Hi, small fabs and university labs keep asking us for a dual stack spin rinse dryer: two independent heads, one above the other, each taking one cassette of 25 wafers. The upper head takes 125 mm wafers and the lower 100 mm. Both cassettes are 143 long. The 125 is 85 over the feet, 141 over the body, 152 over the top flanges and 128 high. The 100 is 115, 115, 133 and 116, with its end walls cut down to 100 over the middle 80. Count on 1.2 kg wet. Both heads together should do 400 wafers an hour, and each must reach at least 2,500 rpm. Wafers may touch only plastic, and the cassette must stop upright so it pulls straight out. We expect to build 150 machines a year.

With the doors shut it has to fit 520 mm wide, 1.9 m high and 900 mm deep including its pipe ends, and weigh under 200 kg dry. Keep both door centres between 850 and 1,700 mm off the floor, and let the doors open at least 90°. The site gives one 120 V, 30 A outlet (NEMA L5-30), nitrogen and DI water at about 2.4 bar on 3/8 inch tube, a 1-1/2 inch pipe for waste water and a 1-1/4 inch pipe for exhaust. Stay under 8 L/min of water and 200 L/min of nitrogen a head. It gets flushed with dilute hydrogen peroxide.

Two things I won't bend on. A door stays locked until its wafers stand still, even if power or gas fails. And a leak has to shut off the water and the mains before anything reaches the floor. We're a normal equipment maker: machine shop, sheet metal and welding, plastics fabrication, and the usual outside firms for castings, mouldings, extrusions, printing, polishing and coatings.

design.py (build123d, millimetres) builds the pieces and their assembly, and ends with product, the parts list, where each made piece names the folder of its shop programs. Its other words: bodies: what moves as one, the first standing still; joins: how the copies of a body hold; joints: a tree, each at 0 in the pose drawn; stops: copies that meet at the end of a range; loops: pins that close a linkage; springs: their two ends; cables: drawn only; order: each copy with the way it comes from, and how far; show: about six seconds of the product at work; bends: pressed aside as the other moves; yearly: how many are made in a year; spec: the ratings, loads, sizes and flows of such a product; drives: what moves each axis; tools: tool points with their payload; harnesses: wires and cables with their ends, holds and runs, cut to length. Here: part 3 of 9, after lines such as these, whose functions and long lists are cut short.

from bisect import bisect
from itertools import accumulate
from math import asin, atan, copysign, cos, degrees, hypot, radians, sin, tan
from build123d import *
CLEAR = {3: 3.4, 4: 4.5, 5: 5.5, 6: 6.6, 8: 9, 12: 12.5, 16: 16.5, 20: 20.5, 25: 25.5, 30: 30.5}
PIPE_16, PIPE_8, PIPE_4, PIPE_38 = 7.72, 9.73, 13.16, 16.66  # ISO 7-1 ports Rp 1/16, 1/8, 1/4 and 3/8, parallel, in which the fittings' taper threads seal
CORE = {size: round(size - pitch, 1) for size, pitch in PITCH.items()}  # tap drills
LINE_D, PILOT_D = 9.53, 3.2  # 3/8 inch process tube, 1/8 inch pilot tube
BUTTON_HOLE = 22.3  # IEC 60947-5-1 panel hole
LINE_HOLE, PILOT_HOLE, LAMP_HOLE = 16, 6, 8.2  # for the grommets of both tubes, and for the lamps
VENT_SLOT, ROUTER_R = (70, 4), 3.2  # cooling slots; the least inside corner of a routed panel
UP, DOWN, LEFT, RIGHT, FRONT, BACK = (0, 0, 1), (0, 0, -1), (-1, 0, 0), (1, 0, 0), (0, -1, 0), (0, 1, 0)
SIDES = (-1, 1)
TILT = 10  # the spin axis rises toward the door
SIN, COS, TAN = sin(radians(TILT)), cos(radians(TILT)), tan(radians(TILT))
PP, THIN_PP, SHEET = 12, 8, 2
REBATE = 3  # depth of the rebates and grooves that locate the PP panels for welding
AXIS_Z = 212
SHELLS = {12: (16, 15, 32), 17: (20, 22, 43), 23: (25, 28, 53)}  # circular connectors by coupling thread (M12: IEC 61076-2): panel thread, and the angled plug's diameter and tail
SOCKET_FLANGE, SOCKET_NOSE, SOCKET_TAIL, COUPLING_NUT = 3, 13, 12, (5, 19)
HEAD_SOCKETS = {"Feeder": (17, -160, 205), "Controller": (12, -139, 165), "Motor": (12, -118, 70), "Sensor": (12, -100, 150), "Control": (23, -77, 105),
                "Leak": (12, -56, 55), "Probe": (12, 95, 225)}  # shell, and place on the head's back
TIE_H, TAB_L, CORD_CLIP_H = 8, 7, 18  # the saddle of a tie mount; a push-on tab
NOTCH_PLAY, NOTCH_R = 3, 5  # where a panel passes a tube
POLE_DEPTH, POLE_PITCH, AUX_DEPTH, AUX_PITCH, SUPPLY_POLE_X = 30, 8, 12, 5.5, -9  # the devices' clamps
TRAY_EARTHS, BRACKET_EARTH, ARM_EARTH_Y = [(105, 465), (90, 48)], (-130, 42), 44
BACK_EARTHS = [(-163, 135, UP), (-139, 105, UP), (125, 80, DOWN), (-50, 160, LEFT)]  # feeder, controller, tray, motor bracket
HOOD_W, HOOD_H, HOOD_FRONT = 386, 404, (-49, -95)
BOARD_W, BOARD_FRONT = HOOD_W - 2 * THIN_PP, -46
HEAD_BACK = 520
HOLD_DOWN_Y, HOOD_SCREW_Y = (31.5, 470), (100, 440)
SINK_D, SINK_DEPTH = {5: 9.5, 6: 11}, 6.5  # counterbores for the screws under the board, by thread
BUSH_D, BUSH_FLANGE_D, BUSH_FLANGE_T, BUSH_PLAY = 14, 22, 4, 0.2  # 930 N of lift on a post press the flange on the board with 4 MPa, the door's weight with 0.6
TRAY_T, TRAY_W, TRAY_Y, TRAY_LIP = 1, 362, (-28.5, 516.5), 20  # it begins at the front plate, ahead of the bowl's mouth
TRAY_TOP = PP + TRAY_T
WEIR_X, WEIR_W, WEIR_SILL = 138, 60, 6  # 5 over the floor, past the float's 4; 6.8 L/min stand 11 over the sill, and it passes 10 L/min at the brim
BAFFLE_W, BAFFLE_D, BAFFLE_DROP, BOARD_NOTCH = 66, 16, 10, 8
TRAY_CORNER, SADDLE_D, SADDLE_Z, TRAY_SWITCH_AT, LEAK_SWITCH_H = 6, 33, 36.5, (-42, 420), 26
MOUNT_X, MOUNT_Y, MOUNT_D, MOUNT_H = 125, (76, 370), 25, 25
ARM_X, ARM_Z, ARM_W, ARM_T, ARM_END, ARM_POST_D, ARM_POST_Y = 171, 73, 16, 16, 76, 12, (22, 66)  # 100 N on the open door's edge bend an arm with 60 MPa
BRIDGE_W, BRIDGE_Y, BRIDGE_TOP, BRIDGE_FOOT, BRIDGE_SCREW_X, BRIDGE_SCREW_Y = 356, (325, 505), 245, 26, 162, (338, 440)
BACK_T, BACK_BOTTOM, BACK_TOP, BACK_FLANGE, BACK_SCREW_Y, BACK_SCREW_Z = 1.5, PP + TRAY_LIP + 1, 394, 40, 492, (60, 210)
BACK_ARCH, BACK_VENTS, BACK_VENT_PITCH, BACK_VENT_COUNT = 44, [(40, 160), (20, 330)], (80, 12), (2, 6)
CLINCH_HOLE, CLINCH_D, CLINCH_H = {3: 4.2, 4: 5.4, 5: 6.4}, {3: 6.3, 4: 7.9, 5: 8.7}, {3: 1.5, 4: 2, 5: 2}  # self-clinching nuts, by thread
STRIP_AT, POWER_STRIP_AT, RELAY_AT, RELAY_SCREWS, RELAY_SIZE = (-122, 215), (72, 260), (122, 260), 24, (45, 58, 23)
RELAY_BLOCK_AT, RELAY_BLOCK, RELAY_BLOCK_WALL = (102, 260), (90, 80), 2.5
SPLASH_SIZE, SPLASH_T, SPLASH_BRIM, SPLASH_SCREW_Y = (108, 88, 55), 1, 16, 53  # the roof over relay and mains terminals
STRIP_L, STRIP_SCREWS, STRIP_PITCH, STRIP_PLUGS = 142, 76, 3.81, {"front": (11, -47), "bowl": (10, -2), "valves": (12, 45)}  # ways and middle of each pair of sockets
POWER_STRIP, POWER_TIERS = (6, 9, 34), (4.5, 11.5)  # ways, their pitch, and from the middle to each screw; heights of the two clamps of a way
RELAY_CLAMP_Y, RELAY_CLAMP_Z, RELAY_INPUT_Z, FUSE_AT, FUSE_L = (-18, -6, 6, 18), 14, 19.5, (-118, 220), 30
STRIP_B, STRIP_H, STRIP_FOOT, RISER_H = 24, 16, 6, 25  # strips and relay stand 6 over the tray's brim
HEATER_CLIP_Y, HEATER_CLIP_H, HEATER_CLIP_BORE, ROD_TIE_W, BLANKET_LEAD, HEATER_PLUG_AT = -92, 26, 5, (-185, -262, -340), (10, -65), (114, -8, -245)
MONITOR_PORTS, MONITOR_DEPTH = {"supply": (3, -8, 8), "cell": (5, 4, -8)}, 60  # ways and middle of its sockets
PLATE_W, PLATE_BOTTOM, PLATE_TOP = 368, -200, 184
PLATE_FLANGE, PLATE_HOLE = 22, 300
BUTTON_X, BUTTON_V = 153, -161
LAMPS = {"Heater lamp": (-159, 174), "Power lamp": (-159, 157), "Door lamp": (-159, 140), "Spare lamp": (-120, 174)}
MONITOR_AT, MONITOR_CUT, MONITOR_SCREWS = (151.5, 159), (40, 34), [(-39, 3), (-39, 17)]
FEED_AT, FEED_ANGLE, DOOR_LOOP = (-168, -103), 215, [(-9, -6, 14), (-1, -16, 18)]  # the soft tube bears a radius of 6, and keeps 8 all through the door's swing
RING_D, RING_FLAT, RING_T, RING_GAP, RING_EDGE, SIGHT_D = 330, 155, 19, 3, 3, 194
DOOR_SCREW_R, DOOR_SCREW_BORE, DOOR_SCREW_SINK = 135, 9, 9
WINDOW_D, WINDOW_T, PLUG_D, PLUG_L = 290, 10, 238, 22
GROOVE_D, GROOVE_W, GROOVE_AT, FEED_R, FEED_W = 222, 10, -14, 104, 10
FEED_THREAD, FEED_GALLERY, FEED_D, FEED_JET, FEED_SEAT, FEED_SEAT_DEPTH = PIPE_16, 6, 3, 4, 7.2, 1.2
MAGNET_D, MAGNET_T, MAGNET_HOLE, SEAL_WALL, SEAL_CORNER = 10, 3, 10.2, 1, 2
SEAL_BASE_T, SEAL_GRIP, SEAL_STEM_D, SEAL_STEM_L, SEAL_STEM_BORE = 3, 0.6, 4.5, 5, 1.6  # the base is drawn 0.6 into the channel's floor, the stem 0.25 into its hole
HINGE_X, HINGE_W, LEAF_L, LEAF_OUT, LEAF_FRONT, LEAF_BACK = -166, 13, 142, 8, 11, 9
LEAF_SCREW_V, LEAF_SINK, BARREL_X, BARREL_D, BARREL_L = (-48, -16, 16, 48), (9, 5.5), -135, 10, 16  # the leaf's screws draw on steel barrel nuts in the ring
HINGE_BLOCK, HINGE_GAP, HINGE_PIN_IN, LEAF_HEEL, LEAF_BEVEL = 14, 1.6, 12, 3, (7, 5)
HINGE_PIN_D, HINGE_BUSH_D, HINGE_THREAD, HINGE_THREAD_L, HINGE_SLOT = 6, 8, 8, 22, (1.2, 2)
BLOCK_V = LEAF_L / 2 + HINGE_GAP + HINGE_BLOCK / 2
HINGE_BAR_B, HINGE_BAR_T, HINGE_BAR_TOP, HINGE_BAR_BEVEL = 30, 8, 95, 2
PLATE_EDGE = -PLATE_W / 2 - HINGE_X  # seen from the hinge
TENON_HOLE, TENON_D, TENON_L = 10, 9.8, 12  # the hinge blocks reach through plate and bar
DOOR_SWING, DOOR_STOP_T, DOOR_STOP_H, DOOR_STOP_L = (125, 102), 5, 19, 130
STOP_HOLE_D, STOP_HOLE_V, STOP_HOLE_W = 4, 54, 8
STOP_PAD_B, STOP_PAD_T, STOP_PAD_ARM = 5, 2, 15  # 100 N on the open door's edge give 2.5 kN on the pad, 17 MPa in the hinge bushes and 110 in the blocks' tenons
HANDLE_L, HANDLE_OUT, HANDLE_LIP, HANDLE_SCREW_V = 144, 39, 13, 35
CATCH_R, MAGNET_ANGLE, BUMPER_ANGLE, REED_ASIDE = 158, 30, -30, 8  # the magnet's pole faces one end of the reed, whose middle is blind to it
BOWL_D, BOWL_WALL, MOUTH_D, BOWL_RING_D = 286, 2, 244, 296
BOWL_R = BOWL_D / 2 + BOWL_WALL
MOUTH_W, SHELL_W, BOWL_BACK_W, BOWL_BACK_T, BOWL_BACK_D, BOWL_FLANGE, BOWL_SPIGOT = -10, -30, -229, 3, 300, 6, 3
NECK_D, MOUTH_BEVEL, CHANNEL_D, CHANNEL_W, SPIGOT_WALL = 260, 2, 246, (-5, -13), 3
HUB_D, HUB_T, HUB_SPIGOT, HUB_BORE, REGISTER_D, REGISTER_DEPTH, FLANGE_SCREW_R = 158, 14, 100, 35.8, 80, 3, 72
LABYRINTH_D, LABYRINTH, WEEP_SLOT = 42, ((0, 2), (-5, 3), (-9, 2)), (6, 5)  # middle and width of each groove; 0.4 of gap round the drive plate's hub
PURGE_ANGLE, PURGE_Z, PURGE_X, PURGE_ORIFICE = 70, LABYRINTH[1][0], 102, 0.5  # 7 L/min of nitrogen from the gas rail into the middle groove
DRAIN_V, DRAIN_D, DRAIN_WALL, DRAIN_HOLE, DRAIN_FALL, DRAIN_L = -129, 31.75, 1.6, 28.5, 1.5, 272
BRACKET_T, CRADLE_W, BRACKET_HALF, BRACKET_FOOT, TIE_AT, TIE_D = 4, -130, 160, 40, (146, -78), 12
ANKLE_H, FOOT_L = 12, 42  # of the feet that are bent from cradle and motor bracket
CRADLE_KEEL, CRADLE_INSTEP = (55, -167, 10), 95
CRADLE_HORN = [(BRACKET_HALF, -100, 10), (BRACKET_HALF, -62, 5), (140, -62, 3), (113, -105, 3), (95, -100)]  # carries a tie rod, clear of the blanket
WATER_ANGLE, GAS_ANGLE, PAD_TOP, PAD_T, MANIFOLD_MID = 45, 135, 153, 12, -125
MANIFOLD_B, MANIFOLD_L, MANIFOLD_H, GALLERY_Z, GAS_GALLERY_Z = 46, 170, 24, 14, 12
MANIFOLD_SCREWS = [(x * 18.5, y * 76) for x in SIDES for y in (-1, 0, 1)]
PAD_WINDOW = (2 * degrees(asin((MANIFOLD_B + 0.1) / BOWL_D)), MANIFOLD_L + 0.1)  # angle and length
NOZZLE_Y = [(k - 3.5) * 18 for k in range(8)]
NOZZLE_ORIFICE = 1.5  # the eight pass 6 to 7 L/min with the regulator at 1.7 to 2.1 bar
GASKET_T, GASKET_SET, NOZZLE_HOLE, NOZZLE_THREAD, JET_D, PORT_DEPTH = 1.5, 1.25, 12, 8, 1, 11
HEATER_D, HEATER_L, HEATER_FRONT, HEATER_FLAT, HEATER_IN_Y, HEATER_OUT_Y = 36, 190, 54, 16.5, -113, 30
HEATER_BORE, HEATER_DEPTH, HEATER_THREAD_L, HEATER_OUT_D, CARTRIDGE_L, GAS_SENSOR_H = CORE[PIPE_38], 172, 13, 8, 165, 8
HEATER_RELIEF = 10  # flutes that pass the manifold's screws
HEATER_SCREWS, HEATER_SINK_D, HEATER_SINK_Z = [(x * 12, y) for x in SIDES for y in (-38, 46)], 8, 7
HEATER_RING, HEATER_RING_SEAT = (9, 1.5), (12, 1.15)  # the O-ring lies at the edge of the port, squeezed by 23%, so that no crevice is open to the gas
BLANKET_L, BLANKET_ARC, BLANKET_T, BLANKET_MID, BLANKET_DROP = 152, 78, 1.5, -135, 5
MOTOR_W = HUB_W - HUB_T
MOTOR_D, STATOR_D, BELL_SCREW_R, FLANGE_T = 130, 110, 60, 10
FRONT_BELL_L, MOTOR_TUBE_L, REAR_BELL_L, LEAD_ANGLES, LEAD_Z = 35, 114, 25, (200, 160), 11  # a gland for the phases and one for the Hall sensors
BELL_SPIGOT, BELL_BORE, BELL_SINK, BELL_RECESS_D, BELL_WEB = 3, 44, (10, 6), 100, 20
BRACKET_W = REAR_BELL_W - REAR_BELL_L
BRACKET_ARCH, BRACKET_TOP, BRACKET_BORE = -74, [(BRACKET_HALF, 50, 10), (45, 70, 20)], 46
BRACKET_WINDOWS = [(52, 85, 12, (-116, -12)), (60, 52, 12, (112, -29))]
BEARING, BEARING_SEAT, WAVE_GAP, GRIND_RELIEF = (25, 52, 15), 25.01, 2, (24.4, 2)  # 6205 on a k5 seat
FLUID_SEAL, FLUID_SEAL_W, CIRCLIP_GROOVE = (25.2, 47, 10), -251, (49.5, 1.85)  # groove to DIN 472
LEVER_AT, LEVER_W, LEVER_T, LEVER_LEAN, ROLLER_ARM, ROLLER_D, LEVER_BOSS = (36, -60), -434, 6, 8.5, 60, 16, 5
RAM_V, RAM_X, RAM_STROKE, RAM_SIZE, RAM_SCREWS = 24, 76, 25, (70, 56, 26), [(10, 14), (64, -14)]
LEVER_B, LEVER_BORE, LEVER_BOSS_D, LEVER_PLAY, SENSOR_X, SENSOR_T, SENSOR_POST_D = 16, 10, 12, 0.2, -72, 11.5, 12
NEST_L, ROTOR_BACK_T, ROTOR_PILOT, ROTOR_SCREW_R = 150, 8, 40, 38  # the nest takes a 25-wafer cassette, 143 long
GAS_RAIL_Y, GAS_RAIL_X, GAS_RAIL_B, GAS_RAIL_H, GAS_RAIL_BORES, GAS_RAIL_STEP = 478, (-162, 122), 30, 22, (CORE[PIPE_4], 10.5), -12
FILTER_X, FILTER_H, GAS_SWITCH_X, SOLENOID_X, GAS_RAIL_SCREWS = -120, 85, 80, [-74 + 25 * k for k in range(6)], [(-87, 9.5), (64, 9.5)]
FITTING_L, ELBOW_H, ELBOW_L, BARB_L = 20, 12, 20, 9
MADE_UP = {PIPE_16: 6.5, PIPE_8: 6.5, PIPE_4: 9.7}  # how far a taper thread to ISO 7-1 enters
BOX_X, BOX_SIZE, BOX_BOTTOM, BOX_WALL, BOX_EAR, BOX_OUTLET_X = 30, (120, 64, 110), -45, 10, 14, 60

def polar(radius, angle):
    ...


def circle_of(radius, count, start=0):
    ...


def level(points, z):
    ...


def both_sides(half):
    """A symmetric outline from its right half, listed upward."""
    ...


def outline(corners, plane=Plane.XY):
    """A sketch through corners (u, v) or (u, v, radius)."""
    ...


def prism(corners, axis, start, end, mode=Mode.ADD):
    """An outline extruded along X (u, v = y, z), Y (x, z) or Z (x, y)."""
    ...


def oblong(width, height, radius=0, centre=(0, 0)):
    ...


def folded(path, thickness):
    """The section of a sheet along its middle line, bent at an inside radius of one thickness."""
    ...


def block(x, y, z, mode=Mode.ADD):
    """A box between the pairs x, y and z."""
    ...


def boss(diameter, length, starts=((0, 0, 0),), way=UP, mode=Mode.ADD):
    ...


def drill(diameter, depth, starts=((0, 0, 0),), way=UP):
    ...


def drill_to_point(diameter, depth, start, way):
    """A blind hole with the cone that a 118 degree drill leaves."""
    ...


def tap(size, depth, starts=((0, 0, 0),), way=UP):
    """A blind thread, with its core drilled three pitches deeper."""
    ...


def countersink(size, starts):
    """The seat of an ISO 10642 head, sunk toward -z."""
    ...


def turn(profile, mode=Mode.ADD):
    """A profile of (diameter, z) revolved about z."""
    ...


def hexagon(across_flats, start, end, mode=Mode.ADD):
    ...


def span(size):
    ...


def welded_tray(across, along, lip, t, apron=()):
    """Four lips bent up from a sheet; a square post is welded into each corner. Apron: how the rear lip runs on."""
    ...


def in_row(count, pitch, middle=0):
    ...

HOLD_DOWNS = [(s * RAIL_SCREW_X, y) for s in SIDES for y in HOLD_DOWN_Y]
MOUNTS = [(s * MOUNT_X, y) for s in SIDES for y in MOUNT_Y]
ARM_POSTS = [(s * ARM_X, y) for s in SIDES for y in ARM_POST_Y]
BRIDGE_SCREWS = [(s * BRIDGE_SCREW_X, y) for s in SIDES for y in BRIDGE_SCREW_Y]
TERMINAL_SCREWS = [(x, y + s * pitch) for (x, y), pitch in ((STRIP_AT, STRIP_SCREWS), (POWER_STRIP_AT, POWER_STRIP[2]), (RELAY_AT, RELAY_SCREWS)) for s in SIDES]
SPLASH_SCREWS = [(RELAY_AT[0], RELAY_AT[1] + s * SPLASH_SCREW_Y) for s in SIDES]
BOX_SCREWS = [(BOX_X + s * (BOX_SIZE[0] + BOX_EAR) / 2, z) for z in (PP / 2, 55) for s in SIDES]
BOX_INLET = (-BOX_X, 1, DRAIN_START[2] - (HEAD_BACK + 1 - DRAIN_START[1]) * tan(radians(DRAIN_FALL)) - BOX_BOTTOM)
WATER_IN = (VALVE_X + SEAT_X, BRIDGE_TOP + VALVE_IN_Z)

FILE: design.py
GAS_IN = (FILTER_X, BRIDGE_TOP + GAS_RAIL_H + FILTER_H + ELBOW_H)


def make_head_board():
    with BuildPart() as board:
        block(span(BOARD_W), (BOARD_FRONT, HEAD_BACK), (0, PP))
        prism(oblong(BAFFLE_W + 2 * NOTCH_PLAY, 2 * BOARD_NOTCH, NOTCH_R, (WEIR_X, HEAD_BACK)), "Z", 0, PP, Mode.SUBTRACT)  # the tray's weir overhangs it
        drill(CLEAR[5], PP, level(HOLD_DOWNS, 0))
        drill(CLEAR[8], PP, level(TRAY_EARTHS, 0))
        drill(BUSH_D + BUSH_PLAY, PP, level(MOUNTS + ARM_POSTS, 0))
        drill(BUSH_FLANGE_D + BUSH_PLAY, BUSH_FLANGE_T, level(MOUNTS + ARM_POSTS, 0))
        drill(4, PP, level(BRIDGE_SCREWS + TERMINAL_SCREWS + SPLASH_SCREWS, 0))
        for s in SIDES:
            tap(4, 14, [(s * BOARD_W / 2, y, PP / 2) for y in HOOD_SCREW_Y], (-s, 0, 0))
        tap(4, 14, [(x, HEAD_BACK, z) for x, z in BOX_SCREWS[:2]], FRONT)
    return board.part


def board_bush(size):
    """As long as the board is thick: the screw clamps steel on steel, a push goes on into what the board lies on, and the flange spreads a pull."""
    with BuildPart() as bush:
        turn([(SINK_D[size], 0), (BUSH_FLANGE_D, 0), (BUSH_FLANGE_D, BUSH_FLANGE_T), (BUSH_D, BUSH_FLANGE_T), (BUSH_D, PP - 0.5), (BUSH_D - 1, PP), (CLEAR[size], PP), (CLEAR[size], SINK_DEPTH), (SINK_D[size], SINK_DEPTH)])
    return bush.part


def make_post_bush():
    return board_bush(5)


def make_mount_bush():
    return board_bush(6)


def make_drip_tray():
    """Its rear lip dips under the drain, and has a weir beside the drain box, over the deck's opening and the leak pan."""
    with BuildPart() as tray:
        add(welded_tray(span(TRAY_W), TRAY_Y, TRAY_LIP, TRAY_T))
        drill(SADDLE_D, TRAY_T, [(0, TRAY_Y[1], SADDLE_Z - PP)], FRONT)
        prism(oblong(WEIR_W, TRAY_LIP, 1, (WEIR_X, WEIR_SILL + TRAY_LIP / 2)), "Y", TRAY_Y[1] - TRAY_T, TRAY_Y[1], Mode.SUBTRACT)
        drill(CLEAR[5], TRAY_T, level(HOLD_DOWNS + ARM_POSTS, 0))
        drill(CLEAR[6], TRAY_T, level(MOUNTS, 0))
        drill(CLEAR[4], TRAY_T, level(BRIDGE_SCREWS + TERMINAL_SCREWS + SPLASH_SCREWS, 0))
        drill(CLINCH_HOLE[4], TRAY_T, level(TRAY_EARTHS, 0))
    return tray.part


def make_overflow_baffle():
    """Stands round the weir and is open below, so that the overflow falls straight down."""
    half, back = (BAFFLE_W - TRAY_T) / 2, BAFFLE_D - TRAY_T / 2
    with BuildPart() as baffle:
        prism(folded(both_sides([(half, 0), (half, back)]), TRAY_T), "Z", -BAFFLE_DROP, TRAY_LIP)
    return baffle.part


def riser(size, middle, screws):
    with BuildPart() as bar:
        block(span(size[0]), span(size[1]), (0, RISER_H))
        drill(CLEAR[4], RISER_H, [(x - middle[0], y - middle[1], 0) for x, y in screws])
    return bar.part


def make_strip_riser():
    """Keeps the terminals above the tray's brim."""
    return riser((STRIP_B, 2 * (STRIP_SCREWS + STRIP_FOOT)), STRIP_AT, TERMINAL_SCREWS[:2])


def make_relay_block():
    """A length of rectangular tube: keeps relay and mains terminals above the tray's brim, and spreads the relay's 8 W into the tray."""
    (length, width), wall = RELAY_BLOCK, RELAY_BLOCK_WALL
    with BuildPart() as tube:
        add(riser(RELAY_BLOCK, RELAY_BLOCK_AT, TERMINAL_SCREWS[2:]))
        block(span(length), span(width - 2 * wall), (wall, RISER_H - wall), Mode.SUBTRACT)
    return tube.part


def make_splash_cover():
    """Keeps drips off the relay and the mains terminals; the cables enter at its ends."""
    (width, length, height), t = SPLASH_SIZE, SPLASH_T
    with BuildPart() as cover:
        prism(folded(both_sides([(length / 2 + SPLASH_BRIM, t / 2), (length / 2, t / 2), (length / 2, height)]), t), "X", *span(width))
        drill(CLEAR[4], t, [(x - RELAY_BLOCK_AT[0], y - RELAY_BLOCK_AT[1], 0) for x, y in SPLASH_SCREWS])
    return cover.part


def make_hood_side(front):
    height = HOOD_H - THIN_PP + REBATE
    with BuildPart() as side:
        prism([(front, 0), (HEAD_BACK, 0), (HEAD_BACK, height), (front + height * TAN, height)], "X", *span(THIN_PP))
        drill(CLEAR[4], THIN_PP, [(-THIN_PP / 2, y, PP / 2) for y in HOOD_SCREW_Y], RIGHT)
    return side.part

def make_hood_top(front):
    """Rebated for both sides."""
    with BuildPart() as top:
        prism(both_sides([(BOARD_W / 2, 0), (BOARD_W / 2, REBATE), (HOOD_W / 2, REBATE), (HOOD_W / 2, THIN_PP)]), "Y", front + HOOD_H * TAN, HEAD_BACK)
    return top.part


def make_head_back():
    half = (BRIDGE_W + BACK_T) / 2
    with BuildPart() as back:
        prism(folded([(-half, -BACK_FLANGE), (-half, -BACK_T / 2), (half, -BACK_T / 2), (half, -BACK_FLANGE)], BACK_T), "Z", BACK_BOTTOM, BACK_TOP)
        drill(CLEAR[5], 2 * half + BACK_T, [(-half - BACK_T / 2, BACK_SCREW_Y - HEAD_BACK, z) for z in BACK_SCREW_Z], RIGHT)
        with BuildSketch(Plane.XZ):
            with Locations((0, BOX_BOTTOM + BOX_INLET[2] - BACK_ARCH / 2)):
                SlotCenterToCenter(BACK_ARCH, BACK_ARCH, rotation=90)
            with Locations(WATER_IN, GAS_IN):
                Circle(LINE_HOLE / 2)
            for shell, x, z in HEAD_SOCKETS.values():
                with Locations((x, z)):
                    Circle(CLEAR[SHELLS[shell][0]] / 2)
            with Locations(FUSE_AT):
                Circle(CLEAR[16] / 2)
            with Locations(*BOX_SCREWS[2:], *[earth[:2] for earth in BACK_EARTHS]):
                Circle(CLINCH_HOLE[4] / 2)
            with Locations(*BACK_VENTS), GridLocations(*BACK_VENT_PITCH, *BACK_VENT_COUNT):
                SlotOverall(*VENT_SLOT)
        extrude(amount=BACK_T, mode=Mode.SUBTRACT)
    return back.part


def make_grommet(bore, hole, wall=BACK_T):
    with BuildPart() as grommet:
        turn([(bore, 1.5), (hole + 3, 1.5, 1), (hole + 3, 0), (hole, 0), (hole, -wall), (hole + 3, -wall), (hole + 3, -wall - 1.5, 1), (bore, -wall - 1.5)])
    return grommet.part


def make_socket(shell):
    """Goes in from outside; its crimped contacts are pushed in from behind."""
    thread = SHELLS[shell][0]
    with BuildPart() as socket:
        turn([(0, -SOCKET_TAIL), (thread, -SOCKET_TAIL), (thread, 0), (shell, 0), (shell, SOCKET_NOSE), (shell - 3, SOCKET_NOSE), (shell - 3, SOCKET_FLANGE + 1), (0, SOCKET_FLANGE + 1)])
        hexagon(thread + 3, 0, SOCKET_FLANGE)
    return socket.part


def plug_axis(shell):
    return COUPLING_NUT[1] + SHELLS[shell][1] / 2


def make_angled_plug(shell):
    """Its nut screws onto the socket; the cable leaves its clamp along x."""
    (_, diameter, tail), (mouth, neck) = SHELLS[shell], COUPLING_NUT
    with BuildPart() as plug:
        turn([(shell, mouth), (diameter, mouth), (diameter, neck - 2), (diameter - 1, neck - 2), (diameter - 1, neck + diameter, 3), (0, neck + diameter), (0, SOCKET_NOSE), (shell, SOCKET_NOSE)])
        boss(0.75 * diameter, tail, [(0, 0, plug_axis(shell))], RIGHT)
    return plug.part


def tabs(width, pitch, foot, way=1):
    """Two push-on tabs, 0.8 thick."""
    for x in span(pitch):
        block((x - 0.4, x + 0.4), span(width), (foot, foot + way * TAB_L))


def make_fuse_holder():
    with BuildPart() as holder:
        turn([(0, -FUSE_L), (14, -FUSE_L), (14, -SOCKET_TAIL), (16, -SOCKET_TAIL), (16, 0), (20, 0), (20, 3), (16, 3), (16, 12, 1.5), (0, 12)])
        tabs(6.3, POLE_PITCH, -FUSE_L, -1)
    return holder.part


def strip_body(length, screws):
    """A block with a foot at each end."""
    block(span(STRIP_B), span(2 * (screws + STRIP_FOOT)), (0, STRIP_FOOT))
    block(span(STRIP_B), span(length), (0, STRIP_H))
    drill(CLEAR[4], STRIP_FOOT, [(0, s * screws, 0) for s in SIDES])


def make_terminal_strip():
    """Each way runs through from a socket on the inner side to one on the outer."""
    with BuildPart() as strip:
        strip_body(STRIP_L, STRIP_SCREWS)
        for ways, y in STRIP_PLUGS.values():
            with Locations(*[(x, y, STRIP_H / 2) for x in span(STRIP_B)]):
                Box(12, ways * STRIP_PITCH + 1, 11.2, mode=Mode.SUBTRACT)
    return strip.part


def make_power_strip():
    """All its push-in clamps face the open end of the splash cover."""
    ways, pitch, screws = POWER_STRIP
    with BuildPart() as strip:
        strip_body(ways * pitch + 2, screws)
        drill(4.5, 10, [(-STRIP_B / 2, y, z) for y in in_row(ways, pitch) for z in POWER_TIERS], RIGHT)
    return strip.part


def make_heater_relay():
    width, length, height = RELAY_SIZE
    with BuildPart() as relay:
        block(span(width), span(length), (0, height))
        for s in SIDES:
            block(span(12), (s * 18, s * length / 2), (STRIP_FOOT, height), Mode.SUBTRACT)
        drill(CLEAR[4], STRIP_FOOT, [(0, s * RELAY_SCREWS, 0) for s in SIDES])
        drill(4.5, 10, [(width / 2, y, RELAY_CLAMP_Z) for y in RELAY_CLAMP_Y], LEFT)
        prism(oblong(10, 5.8, 0, (0, RELAY_INPUT_Z)), "X", -width / 2, 6 - width / 2, Mode.SUBTRACT)
    return relay.part


def make_shock_mount():
    with BuildPart() as mount:
        boss(MOUNT_D, MOUNT_H)
        boss(6, 14, [(0, 0, MOUNT_H)])
        drill(6, 10)
    return mount.part


# ================================================================ head: front plate
def make_front_plate():
    half = (PLATE_W - SHEET) / 2
    with BuildPart() as plate:
        prism(folded([(-half, -PLATE_FLANGE), (-half, -SHEET / 2), (half, -SHEET / 2), (half, -PLATE_FLANGE)], SHEET), "Y", PLATE_BOTTOM, PLATE_TOP)
        prism([(PLATE_BOTTOM, -2 * SHEET), (PLATE_BOTTOM + 4, -PLATE_FLANGE), (PLATE_BOTTOM, -PLATE_FLANGE)], "X", *span(PLATE_W), Mode.SUBTRACT)
        with BuildSketch():
            Circle(PLATE_HOLE / 2)
            with Locations(*[(s * BUTTON_X, BUTTON_V) for s in SIDES]):
                Circle(BUTTON_HOLE / 2)
            with Locations(*LAMPS.values()):
                Circle(LAMP_HOLE / 2)
            with Locations(*[(HINGE_X, s * BLOCK_V) for s in SIDES]):
                Circle(TENON_HOLE / 2)
            with Locations(FEED_AT):
                Circle(PILOT_HOLE / 2)
            with Locations(MONITOR_AT):
                RectangleRounded(MONITOR_CUT[0] + 1, MONITOR_CUT[1] + 1, 1)
                with Locations(*MONITOR_SCREWS):
                    Circle(CLEAR[3] / 2)
        extrude(amount=-SHEET, mode=Mode.SUBTRACT)
    return plate.part


def make_plate_arm():
    """Welded behind the front plate; stands on two posts."""
    nose = (SHEET + (ARM_Z - AXIS_Z) * SIN) / COS
    with BuildPart() as arm:
        prism([(nose, 0), (ARM_END, 0), (ARM_END, ARM_T), (nose + ARM_T * TAN, ARM_T)], "X", *span(ARM_W))
        drill(CLEAR[5], ARM_T, [(0, y, 0) for y in ARM_POST_Y])
        tap(4, 8, [(0, ARM_EARTH_Y, ARM_T)], DOWN)
    return arm.part


def make_hinge_bar():
    """Welded into the corner behind the front plate, where it backs the door stop, and onto the arm, into which it leads the twist of a door that is pushed against that stop."""
    foot, flange, bevel = (ARM_Z + ARM_T - AXIS_Z + SHEET * SIN) / COS, PLATE_EDGE + SHEET, HINGE_BAR_BEVEL
    with BuildPart() as bar:
        prism([(foot, 0), (HINGE_BAR_TOP, 0), (HINGE_BAR_TOP, -HINGE_BAR_T), (foot + HINGE_BAR_T * TAN, -HINGE_BAR_T)], "X", flange, flange + HINGE_BAR_B)
        prism([(flange, 0), (flange + bevel, 0), (flange, -bevel)], "Y", foot, HINGE_BAR_TOP, Mode.SUBTRACT)
        drill(TENON_HOLE, HINGE_BAR_T, [(0, s * BLOCK_V, 0) for s in SIDES], DOWN)
        drill(PILOT_HOLE, HINGE_BAR_T, [(FEED_AT[0] - HINGE_X, FEED_AT[1], 0)], DOWN)
    return bar.part


STOP_SEAT = RING_GAP + RING_T - HINGE_W + STOP_PAD_T  # from the hinge to the plane of the stop's bevel


def make_door_stop():
    """Stands along the edge of the upper front plate, as far from the hinge as the hood allows. The face of the wide open door lands on the pad on its bevel."""
    swing, inner = radians(DOOR_SWING[0]), PLATE_EDGE + DOOR_STOP_T
    crest, shoulder = ((DOOR_STOP_H - HINGE_W) * cos(swing) - STOP_SEAT) / sin(swing), HINGE_W + (STOP_SEAT + inner * sin(swing)) / cos(swing)
    with BuildPart() as stop:
        prism([(PLATE_EDGE, 0), (inner, 0), (inner, shoulder), (crest, DOOR_STOP_H), (PLATE_EDGE, DOOR_STOP_H)], "Y", *span(DOOR_STOP_L))
        drill(STOP_HOLE_D, DOOR_STOP_T, [(PLATE_EDGE, s * STOP_HOLE_V, STOP_HOLE_W) for s in SIDES], RIGHT)
    return stop.part


def make_stop_pad():
    """Takes the 0.16 J of a door that is let go past 90 degrees."""
    with BuildPart() as pad:
        block((-STOP_PAD_B, 0), span(DOOR_STOP_L), (-STOP_PAD_T, 0))
    return pad.part


def tapped_rod(diameter, length, size):
    with BuildPart() as rod:
        boss(diameter, length)
        chamfer(rod.edges().filter_by(GeomType.CIRCLE), 0.5)
        tap(size, 3 * size)
        tap(size, 3 * size, [(0, 0, length)], DOWN)
    return rod.part


def make_arm_post():
    return tapped_rod(ARM_POST_D, ARM_Z - TRAY_TOP, 5)


def make_lamp(height):
    with BuildPart() as lamp:
        turn([(0, -26), (6.5, -26), (6.5, -12), (8, -12), (8, 0), (10.5, 0), (10.5, 1.2), (8.5, 1.2), (8.5, height, min(3, height - 1.5)), (0, height)])
        tabs(2.8, 4.4, -26, -1)
    return lamp.part


def make_monitor():
    """Resistivity monitor: case, bezel and the wing for its switch."""
    with BuildPart() as monitor:
        prism([(-27.5, -22, 2), (27.5, -22, 2), (27.5, 23, 2), (-45, 23, 2), (-45, -3, 2), (-27.5, -3)], "Z", 0, 6)
        block(span(MONITOR_CUT[0]), span(MONITOR_CUT[1]), (-MONITOR_DEPTH, 0))
        for ways, x, v in MONITOR_PORTS.values():
            prism(oblong(ways * STRIP_PITCH + 1, 11.2, 0, (x, v)), "Z", -MONITOR_DEPTH, 6 - MONITOR_DEPTH, Mode.SUBTRACT)
        drill(3, 5, level(MONITOR_SCREWS, 0))
    return monitor.part


def make_monitor_lens():
    with BuildPart() as lens:
        prism(oblong(48, 16, 1), "Z", 0, 2)
    return lens.part


def make_monitor_dial():
    """The set-point plate with its two knobs and trimmer hole."""
    with BuildPart() as dial:
        prism(oblong(48, 15, 1), "Z", 0, 2)
        boss(7, 4, [(s * 10, 0, 2) for s in SIDES])
        drill(4.5, 2)
    return dial.part


def make_monitor_switch():
    with BuildPart() as switch:
        prism([(-4, 0), (9, 0), (9, 1), (3, 2), (2, 5), (-4, 4)], "X", *span(9))
    return switch.part


def make_reed_switch():
    with BuildPart() as switch:
        block(span(7), span(28), (-6, 0))
    return switch.part


def make_bumper():
    with BuildPart() as bumper:
        turn([(0, 0), (10, 0), (8.4, -3), (0, -3)])
    return bumper.part


# ================================================================ head: door
DOOR_SCREWS = circle_of(DOOR_SCREW_R, 4, 45)
FEED_IN = (*polar(-1, FEED_ANGLE), 0)


def make_door_ring():
    with BuildPart() as ring:
        with BuildSketch():
            Circle(RING_D / 2)
            Rectangle(2 * RING_FLAT, RING_D + 2, mode=Mode.INTERSECT)
            Circle(SIGHT_D / 2, mode=Mode.SUBTRACT)
        extrude(amount=RING_T)
        fillet(ring.edges().group_by(Axis.Z)[-1].filter_by(GeomType.CIRCLE), RING_EDGE)
        drill(CLEAR[5], RING_T, level(DOOR_SCREWS, 0))
        drill(DOOR_SCREW_BORE, DOOR_SCREW_SINK, level(DOOR_SCREWS, RING_T), DOWN)
        drill(CLEAR[5], RING_FLAT + BARREL_X + BARREL_D, [(-RING_FLAT, v, HINGE_W - RING_GAP) for v in LEAF_SCREW_V], RIGHT)
        drill(BARREL_D, BARREL_L, [(BARREL_X, v, 0) for v in LEAF_SCREW_V])
        tap(4, 13, [(RING_FLAT, s * HANDLE_SCREW_V, RING_T / 2) for s in SIDES], LEFT)
        drill(MAGNET_HOLE, MAGNET_T, [(*polar(CATCH_R, MAGNET_ANGLE), 0)])
        tap(3, 8, [(*polar(CATCH_R, MAGNET_ANGLE), MAGNET_T)])
        # gas way to the seal
        tap(FEED_THREAD, 12, [(*polar(RING_D / 2, FEED_ANGLE), FEED_W - RING_GAP)], FEED_IN)
        drill_to_point(FEED_GALLERY, RING_D / 2 - FEED_R + 2, (*polar(RING_D / 2, FEED_ANGLE), FEED_W - RING_GAP), FEED_IN)
        drill(FEED_D, FEED_W - RING_GAP, [(*polar(FEED_R, FEED_ANGLE), 0)])
        drill(FEED_SEAT, FEED_SEAT_DEPTH, [(*polar(FEED_R, FEED_ANGLE), 0)])
    return ring.part


def make_feed_fitting():
    """It has no head: its taper thread tightens and seals in the door ring."""
    with BuildPart() as fitting:
        boss(FEED_THREAD, MADE_UP[FEED_THREAD])
        boss(6, 10)
        drill(PILOT_D, 10)
    return fitting.part


def make_barrel_nut():
    """Its thread lies along z."""
    with BuildPart() as nut:
        boss(BARREL_D - 0.1, BARREL_L - 1, [(RING_GAP - HINGE_W + 0.5, 0, 0)], RIGHT)
        drill(5, BARREL_D, [(0, 0, -BARREL_D / 2)])
    return nut.part


def make_door_magnet():
    with BuildPart() as magnet:
        boss(MAGNET_D, MAGNET_T, way=DOWN)
        drill(CLEAR[3], MAGNET_T, way=DOWN)
        countersink(3, [(0, 0, 0)])
    return magnet.part


def make_door_window():
    """Its plug enters the bowl mouth and carries the seal in a channel."""
    groove, end = GROOVE_AT - RING_GAP, -WINDOW_T - PLUG_L
    with BuildPart() as window:
        turn([(0, 0), (WINDOW_D, 0), (WINDOW_D, -WINDOW_T), (PLUG_D, -WINDOW_T), (PLUG_D, groove), (GROOVE_D, groove), (GROOVE_D, groove - GROOVE_W), (PLUG_D, groove - GROOVE_W), (PLUG_D, end + 2), (PLUG_D - 4, end), (0, end)])
        drill(5, WINDOW_T, level(DOOR_SCREWS, 0), DOWN)
        drill(FEED_D, GROOVE_W / 2 + 3 - groove, [(*polar(FEED_R, FEED_ANGLE), 0)], DOWN)
        drill(FEED_JET, PLUG_D / 2 - FEED_R, [(*polar(PLUG_D / 2, FEED_ANGLE), groove - GROOVE_W / 2)], FEED_IN)
    return window.part


def make_door_seal():
    """The U section of a closed bladder, drawn vented; both skirts are vulcanised to the seal base. It is stretched into the window's channel without adhesive, and pulls out for renewal.
    0.8 bar stretch the free wall by a quarter and lift the crown 3.5, into the bowl mouth's channel; the other 0.6 bar press it home."""
    crown, wall = PLUG_D + 1, SEAL_WALL
    with BuildPart() as seal:
        turn([(GROOVE_D, 0), (crown, 0, SEAL_CORNER), (crown, -GROOVE_W, SEAL_CORNER), (GROOVE_D, -GROOVE_W), (GROOVE_D, wall - GROOVE_W),
              (crown - 2 * wall, wall - GROOVE_W, SEAL_CORNER - wall), (crown - 2 * wall, -wall, SEAL_CORNER - wall), (GROOVE_D, -wall)])
    return seal.part


def make_seal_base():
    """Closes the bladder between its skirts and grips the channel's floor; its stem plugs into the window's gas way."""
    width, tip = GROOVE_W - 2 * SEAL_WALL, GROOVE_D / 2 - SEAL_STEM_L
    with BuildPart() as base:
        boss(GROOVE_D + 2 * SEAL_BASE_T, width, [(0, 0, -width / 2)])
        drill(GROOVE_D - 2 * SEAL_GRIP, width, [(0, 0, -width / 2)])
        boss(SEAL_STEM_D, SEAL_STEM_L, [(tip, 0, 0)], RIGHT)
        chamfer(base.edges().sort_by_distance((tip - 1, 0, 0)).filter_by(GeomType.CIRCLE)[0], 0.5)
        drill(SEAL_STEM_BORE, SEAL_STEM_L + SEAL_BASE_T + 1, [(tip, 0, 0)], RIGHT)
    return base.part


def make_hinge_leaf():
    inner = -RING_FLAT - HINGE_X
    with BuildPart() as leaf:
        prism([(-LEAF_OUT, LEAF_HEEL - LEAF_BACK), (LEAF_HEEL - LEAF_OUT, -LEAF_BACK), (inner, -LEAF_BACK), (inner, LEAF_FRONT - LEAF_BEVEL[1]), (inner - LEAF_BEVEL[0], LEAF_FRONT),
               (LEAF_HEEL - LEAF_OUT, LEAF_FRONT), (-LEAF_OUT, LEAF_FRONT - LEAF_HEEL)], "Y", *span(LEAF_L))
        drill(CLEAR[5], LEAF_OUT + inner, [(-LEAF_OUT, v, 0) for v in LEAF_SCREW_V], RIGHT)
        drill(*LEAF_SINK, [(-LEAF_OUT, v, 0) for v in LEAF_SCREW_V], RIGHT)
        for s in SIDES:
            drill(HINGE_BUSH_D, HINGE_PIN_IN + 1, [(0, s * LEAF_L / 2, 0)], (0, -s, 0))
    return leaf.part


def make_hinge_block(hole):
    """Its tenon locates it in the front plate and is welded behind the hinge bar. Reamed for the dowel above, tapped for the adjusting pin below."""
    half = HINGE_BLOCK / 2
    with BuildPart() as lug:
        prism(both_sides([(half, -HINGE_W), (half, half, 2)]), "Y", *span(HINGE_BLOCK))
        boss(TENON_D, TENON_L, [(0, 0, -HINGE_W)], DOWN)
        drill(hole, HINGE_BLOCK, [(0, -half, 0)], BACK)
    return lug.part


def make_hinge_pin():
    """The door rides on its shoulder; screwing it sets the door's height."""
    journal, end, (slot_width, slot_depth) = HINGE_PIN_D - 0.03, -HINGE_THREAD_L, HINGE_SLOT
    with BuildPart() as pin:
        turn([(0, end), (HINGE_THREAD - 1.6, end), (HINGE_THREAD, end + 0.8), (HINGE_THREAD, 0), (journal, 0), (journal, HINGE_PIN_IN - 0.5), (journal - 1, HINGE_PIN_IN), (0, HINGE_PIN_IN)])
        block(span(slot_width), span(HINGE_THREAD), (end, end + slot_depth), Mode.SUBTRACT)
    return pin.part


def make_hinge_bush():
    bore = HINGE_PIN_D + 0.06
    with BuildPart() as bush:
        turn([(bore, 1), (12, 1), (12, 0), (HINGE_BUSH_D, 0), (HINGE_BUSH_D, -HINGE_PIN_IN), (bore, -HINGE_PIN_IN)])
    return bush.part


def make_door_handle():
    with BuildPart() as handle:
        prism(folded([(SHEET / 2, 0), (SHEET / 2, HANDLE_OUT - SHEET / 2), (HANDLE_LIP, HANDLE_OUT - SHEET / 2)], SHEET), "Y", *span(HANDLE_L))
        fillet(handle.edges().filter_by(Axis.Z).group_by(Axis.X)[-1], 2)
        drill(CLEAR[4], SHEET, [(0, s * HANDLE_SCREW_V, RING_T / 2) for s in SIDES], RIGHT)
    return handle.part


# ================================================================ head: bowl
FLANGE_SCREWS, BELL_SCREWS, ROTOR_SCREWS = circle_of(FLANGE_SCREW_R, 4, 45), circle_of(BELL_SCREW_R, 4), circle_of(ROTOR_SCREW_R, 4, 45)
FRONT_BELL_SCREWS = circle_of(BELL_SCREW_R, 4, 45)  # clear of the weep slot; the hub's face covers their heads
TIE_RODS = [(s * TIE_AT[0], TIE_AT[1]) for s in SIDES]
PURGE_IN, PURGE_L = (*polar(-1, PURGE_ANGLE), 0), (HUB_D - LABYRINTH_D) / 2


def make_bowl_shell():
    """Two windows take the manifold pads."""
    half = PAD_WINDOW[0] / 2
    start, end = (MANIFOLD_MID - BOWL_BACK_W + y for y in span(PAD_WINDOW[1]))
    with BuildPart() as shell:
        boss(2 * BOWL_R, SHELL_W - BOWL_BACK_W)
        drill(BOWL_D, SHELL_W - BOWL_BACK_W)
        for angle in (WATER_ANGLE, GAS_ANGLE):
            prism([(0, 0), polar(PAD_TOP, angle - half), polar(PAD_TOP, angle + half)], "Z", start, end, Mode.SUBTRACT)
    return shell.part


def make_bowl_ring():
    """The mouth, with a lead-in and the channel that the inflated seal locks into."""
    depth, bevel, (near, far) = SHELL_W - MOUTH_W, MOUTH_BEVEL, CHANNEL_W
    flange, spigot, lip = depth + BOWL_FLANGE, depth - BOWL_SPIGOT, BOWL_D - 2 * SPIGOT_WALL
    with BuildPart() as ring:
        turn([(MOUTH_D + 2 * bevel, 0), (NECK_D, 0), (NECK_D, flange, 2), (BOWL_RING_D, flange), (BOWL_RING_D, depth), (BOWL_D - 0.2, depth), (BOWL_D - 0.2, spigot),
              (lip, spigot), (lip - 2 * BOWL_SPIGOT, depth), (MOUTH_D, depth + bevel), (MOUTH_D, far - bevel), (CHANNEL_D, far), (CHANNEL_D, near), (MOUTH_D, near + bevel), (MOUTH_D, -bevel)])
    return ring.part


def make_bowl_back():
    with BuildPart() as back:
        boss(BOWL_BACK_D, BOWL_BACK_T)
        drill(HUB_SPIGOT + 0.3, BOWL_BACK_T)
        drill(DRAIN_HOLE, BOWL_BACK_T, [(0, DRAIN_V, 0)])
    return back.part


def make_bowl_hub():
    """Centres the motor. Its bore is a labyrinth that touches nothing: nitrogen blows both ways from the middle groove, and the last groove drains by the weep slot."""
    mouth = (*polar(HUB_D / 2, PURGE_ANGLE), PURGE_Z)
    with BuildPart() as hub:
        turn([(HUB_BORE, BOWL_BACK_T), (HUB_SPIGOT, BOWL_BACK_T), (HUB_SPIGOT, 0), (HUB_D, 0), (HUB_D, -HUB_T), (REGISTER_D, -HUB_T), (REGISTER_D, REGISTER_DEPTH - HUB_T), (HUB_BORE, REGISTER_DEPTH - HUB_T)])
        for middle, width in LABYRINTH:
            drill(LABYRINTH_D, width, [(0, 0, middle - width / 2)])
        drill_to_point(CORE[5], PURGE_L, mouth, PURGE_IN)
        drill(5, 7, [mouth], PURGE_IN)
        drill(6, HUB_T, level(FLANGE_SCREWS, 0), DOWN)
        block(span(WEEP_SLOT[0]), (-HUB_D / 2, 0), (-HUB_T, WEEP_SLOT[1] - HUB_T), Mode.SUBTRACT)
    return hub.part


def make_drain_tube():
    """Mitred to the bowl's back, so that it falls gently to the rear."""
    lean = DRAIN_D * tan(radians(TILT - DRAIN_FALL))
    with BuildPart() as tube:
        boss(DRAIN_D, DRAIN_L + 10, [(0, -10, 0)], BACK)
        drill(DRAIN_D - 2 * DRAIN_WALL, DRAIN_L + 10, [(0, -10, 0)], BACK)
        prism([(-lean, -DRAIN_D), (lean, DRAIN_D), (-20, DRAIN_D), (-20, -DRAIN_D)], "X", -DRAIN_D, DRAIN_D, Mode.SUBTRACT)
    return tube.part


def make_manifold_pad():
    """Lies flush with the bore, and is butt-welded from inside; its threads are blind."""
    with BuildPart() as pad:
        block(span(MANIFOLD_B), span(MANIFOLD_L), (-PAD_T, 0))
        drill(BOWL_D, MANIFOLD_L, [(0, -MANIFOLD_L / 2, -PAD_TOP)], BACK)
        drill(NOZZLE_HOLE, PAD_T, [(0, y, 0) for y in NOZZLE_Y], DOWN)
        tap(4, 6.5, level(MANIFOLD_SCREWS, 0), DOWN)
    return pad.part


def make_manifold_gasket():
    with BuildPart() as gasket:
        prism(oblong(MANIFOLD_B, MANIFOLD_L, 2), "Z", 0, GASKET_T)
        drill(NOZZLE_HOLE, GASKET_T, [(0, y, 0) for y in NOZZLE_Y])
        drill(CLEAR[4], GASKET_T, level(MANIFOLD_SCREWS, 0))
    return gasket.part


def manifold(port, height, outlet):
    with BuildPart() as bar:
        block(span(MANIFOLD_B), span(MANIFOLD_L), (0, MANIFOLD_H))
        drill(CORE[port], MANIFOLD_L, [(0, -MANIFOLD_L / 2, height)], BACK)
        for s in SIDES:
            tap(port, PORT_DEPTH, [(0, s * MANIFOLD_L / 2, height)], (0, -s, 0))
        drill(outlet, height, [(0, y, 0) for y in NOZZLE_Y])
        drill(CLEAR[4], MANIFOLD_H, level(MANIFOLD_SCREWS, 0))
    return bar.part


def make_water_manifold():
    return manifold(PIPE_4, GALLERY_Z, NOZZLE_THREAD)


def make_gas_manifold():
    """Fed from the heater on its back; its eight jets pass 150 L/min at 1.7 bar."""
    with BuildPart() as bar:
        add(manifold(PIPE_38, GAS_GALLERY_Z, JET_D))
        drill(HEATER_OUT_D, MANIFOLD_H - GAS_GALLERY_Z, [(0, HEATER_OUT_Y, GAS_GALLERY_Z)])
        drill(*HEATER_RING_SEAT, [(0, HEATER_OUT_Y, MANIFOLD_H)], DOWN)
        tap(4, 8, level(HEATER_SCREWS, MANIFOLD_H), DOWN)
    return bar.part


def make_heater_body():
    """Gas enters beside the pressure switch, over the cartridge's unheated neck, and flows along it into the manifold, onto which it is screwed after both are polished."""
    rear = HEATER_FRONT - HEATER_L
    with BuildPart() as body:
        boss(HEATER_D, HEATER_L, [(0, rear, 0)], BACK)
        block(span(HEATER_D), (rear, HEATER_FRONT), (-HEATER_D, -HEATER_FLAT), Mode.SUBTRACT)
        block((-HEATER_D, -HEATER_FLAT), (rear, HEATER_FRONT), span(HEATER_D), Mode.SUBTRACT)
        drill(HEATER_RELIEF, HEATER_D, level(MANIFOLD_SCREWS, -HEATER_D / 2))
        drill(HEATER_BORE, HEATER_DEPTH, [(0, rear, 0)], BACK)
        drill(PIPE_38, HEATER_THREAD_L, [(0, rear, 0)], BACK)
        drill(HEATER_OUT_D, HEATER_FLAT, [(0, HEATER_OUT_Y, 0)], DOWN)
        drill(CLEAR[4], HEATER_D, level(HEATER_SCREWS, -HEATER_D / 2))
        drill(HEATER_SINK_D, HEATER_D, level(HEATER_SCREWS, HEATER_SINK_Z))
        drill(PIPE_8, HEATER_FLAT, [(0, HEATER_IN_Y, 0)], DOWN)
        drill(PIPE_8, HEATER_FLAT, [(0, HEATER_IN_Y, 0)], LEFT)
    return body.part


def make_heater_cartridge():
    with BuildPart() as cartridge:
        turn([(0, -CARTRIDGE_L), (12.5, -CARTRIDGE_L), (12.5, -10), (PIPE_38, -10), (PIPE_38, 0), (12, 0), (12, 14), (0, 14)])
        hexagon(19, 0, 8)
    return cartridge.part

def make_heater_thermostat():
    """A disc cut-out on a spring clip."""
    with BuildPart() as thermostat:
        boss(HEATER_D + 1.2, 16, [(0, -8, 0)], BACK)
        boss(15, HEATER_D / 2 + 10)
        tabs(6.3, POLE_PITCH, HEATER_D / 2 + 10)
        drill(HEATER_D, 16, [(0, -8, 0)], BACK)
        block(span(2 * HEATER_D), span(16), (-HEATER_D, -HEATER_D / 3), Mode.SUBTRACT)
    return thermostat.part


def make_wire_eye():
    """A spring clip whose eye keeps the wires off the heater."""
    eye = [(0, -4, HEATER_CLIP_H)]
    with BuildPart() as clip:
        boss(HEATER_D + 1.2, 8, [(0, -4, 0)], BACK)
        block(span(2), span(8), (0, HEATER_CLIP_H))
        boss(HEATER_CLIP_BORE + 3, 8, eye, BACK)
        drill(HEATER_CLIP_BORE, 8, eye, BACK)
        drill(HEATER_D, 8, [(0, -4, 0)], BACK)
        block(span(2 * HEATER_D), span(8), (-HEATER_D, -HEATER_D / 3), Mode.SUBTRACT)
    return clip.part


def make_gas_sensor():
    """Plugs the manifold's front end; its tip lies in the stream from the heater."""
    with BuildPart() as sensor:
        add(make_plug(PIPE_38))
        boss(3, MANIFOLD_L / 2 - HEATER_OUT_Y, way=DOWN)
        boss(10, GAS_SENSOR_H)
    return sensor.part


def make_blanket(thermostats=0):
    with BuildPart() as blanket:
        section = outline(oblong(BLANKET_T, BLANKET_L, 0, (BOWL_R + BLANKET_T / 2, 0)), Plane.XZ.rotated((0, 0, -BLANKET_ARC / 2)))
        revolve(section, Axis.Z, BLANKET_ARC)
        for k in range(thermostats):
            boss(16, 10, [(BOWL_R + 0.2, 0, 40 * k - 20)], RIGHT)
    return blanket.part


def make_nozzle():
    with BuildPart() as nozzle:
        turn([(4, -7), (8, -7), (8, 0), (9, 0), (9, 10), (5, 13), (NOZZLE_ORIFICE, 13), (NOZZLE_ORIFICE, 10), (4, 10)])
        hexagon(10, 0, 5)
        drill(4, 5)
    return nozzle.part


def foot_level(w):
    """Where, up the slope, the middle of a bracket at w turns into its feet."""
    return (TRAY_TOP + MOUNT_H + BRACKET_T / 2 - AXIS_Z - (w - BRACKET_T / 2) * SIN) / COS


def bracket_feet(w, mount_y):
    """Two level feet, bent forward onto the shock mounts."""
    heel, z = foot_level(w), -BRACKET_T / 2
    height = TRAY_TOP + MOUNT_H - 1 - AXIS_Z
    for s in SIDES:
        prism(folded([(heel + ANKLE_H, z), (heel, z), (heel - FOOT_L * SIN, z + FOOT_L * COS)], BRACKET_T), "X", s * MOUNT_X - BRACKET_FOOT / 2, s * MOUNT_X + BRACKET_FOOT / 2)
        drill(CLEAR[6], BRACKET_T + 2, [(s * MOUNT_X, mount_y * SIN + height * COS, height * SIN - mount_y * COS - w)], (0, COS, SIN))


def make_bowl_cradle():
    ankle = foot_level(CRADLE_W) + ANKLE_H
    with BuildPart() as cradle:
        prism(both_sides([CRADLE_KEEL, (CRADLE_INSTEP, ankle, 5), (MOUNT_X + BRACKET_FOOT / 2, ankle), *CRADLE_HORN]), "Z", -BRACKET_T, 0)
        drill(2 * BOWL_R, BRACKET_T, way=DOWN)
        bracket_feet(CRADLE_W, MOUNT_Y[0])
        drill(CLEAR[6], BRACKET_T, level(TIE_RODS, 0), DOWN)
    return cradle.part


def make_motor_bracket():
    """Carries the motor's tail, retains its rear bearing and holds the positioner."""
    ankle, inner = foot_level(BRACKET_W) + ANKLE_H, MOUNT_X - BRACKET_FOOT / 2
    with BuildPart() as bracket:
        prism(both_sides([(inner, BRACKET_ARCH, 5), (inner, ankle), (MOUNT_X + BRACKET_FOOT / 2, ankle), (BRACKET_HALF, ankle, 5), *BRACKET_TOP]), "Z", -BRACKET_T, 0)
        bracket_feet(BRACKET_W, MOUNT_Y[1])
        drill(BRACKET_BORE, BRACKET_T, way=DOWN)
        drill(CLEAR[5], BRACKET_T, level(BELL_SCREWS + [LEVER_AT], 0), DOWN)
        drill(CLEAR[6], BRACKET_T, level(TIE_RODS, 0), DOWN)
        drill(4, BRACKET_T, level([(SENSOR_X, 0), BRACKET_EARTH] + [(RAM_X + x, RAM_V + v) for x, v in RAM_SCREWS], 0), DOWN)
        for window in BRACKET_WINDOWS:
            prism(oblong(*window), "Z", -BRACKET_T, 0, Mode.SUBTRACT)
    return bracket.part


def make_tie_rod():
    return tapped_rod(TIE_D, CRADLE_W - BRACKET_T - BRACKET_W, 6)


# ================================================================ head: motor
LEAD_INWARD = [(*polar(-1, angle), 0) for angle in LEAD_ANGLES]


def make_front_bell():
    """A circlip keeps the fluid seal; the bearing floats in its seat, against a wave washer."""
    seal_face, end, (groove, width) = FLUID_SEAL_W - MOTOR_W, -FRONT_BELL_L, CIRCLIP_GROOVE
    nose, seal_floor, seat_floor = REGISTER_DEPTH - 0.5, seal_face - FLUID_SEAL[2], end + BEARING[2] + WAVE_GAP
    with BuildPart() as bell:
        turn([(FLUID_SEAL[1] + 1, nose), (REGISTER_D - 0.04, nose), (REGISTER_D - 0.04, 0), (HUB_D, 0), (HUB_D, -FLANGE_T), (MOTOR_D, -FLANGE_T), (MOTOR_D, end), (STATOR_D - 0.04, end),
              (STATOR_D - 0.04, end - BELL_SPIGOT), (BEARING[1] + 2, end - BELL_SPIGOT), (BEARING[1], end - 1), (BEARING[1], seat_floor), (BELL_BORE, seat_floor), (BELL_BORE, seal_floor),
              (FLUID_SEAL[1], seal_floor), (FLUID_SEAL[1], nose - 1)])
        drill(groove, width, [(0, 0, seal_face)])
        drill(CLEAR[6], FLANGE_T, level(FLANGE_SCREWS, 0), DOWN)
        drill(CLEAR[5], FRONT_BELL_L, level(FRONT_BELL_SCREWS, 0), DOWN)
        drill(*BELL_SINK, level(FRONT_BELL_SCREWS, 0), DOWN)
    return bell.part


def make_wave_washer():
    """Three waves, drawn 0.3 higher than the gap that they press in."""
    strip, rise = 0.5, (WAVE_GAP + 0.3 - 0.5) / 2
    with BuildPart() as washer:
        for start in range(0, 360, 120):
            loft([outline(oblong(3.5, strip, 0, (23.75, rise * cos(radians(3 * angle)))), Plane.XZ.rotated((0, 0, angle))) for angle in range(start, start + 121, 15)], ruled=True)
    return washer.part


def make_circlip():
    groove, width = CIRCLIP_GROOVE
    lugs = [(s * 7, -19) for s in SIDES]
    with BuildPart() as clip:
        with BuildSketch():
            Circle(groove / 2)
            with Locations((0, -1)):
                Circle(groove / 2 - 3.4, mode=Mode.SUBTRACT)
            with Locations((0, -groove / 2)):
                Rectangle(9, 12, mode=Mode.SUBTRACT)
            with Locations(*lugs):
                Circle(3)
                Circle(1.25, mode=Mode.SUBTRACT)
        extrude(amount=width - 0.1)
    return clip.part


def make_motor_tube():
    with BuildPart() as tube:
        boss(MOTOR_D, MOTOR_TUBE_L)
        drill(STATOR_D, MOTOR_TUBE_L)
        tap(5, 13, level(BELL_SCREWS, 0))
        tap(5, 13, level(FRONT_BELL_SCREWS, MOTOR_TUBE_L), DOWN)
    return tube.part
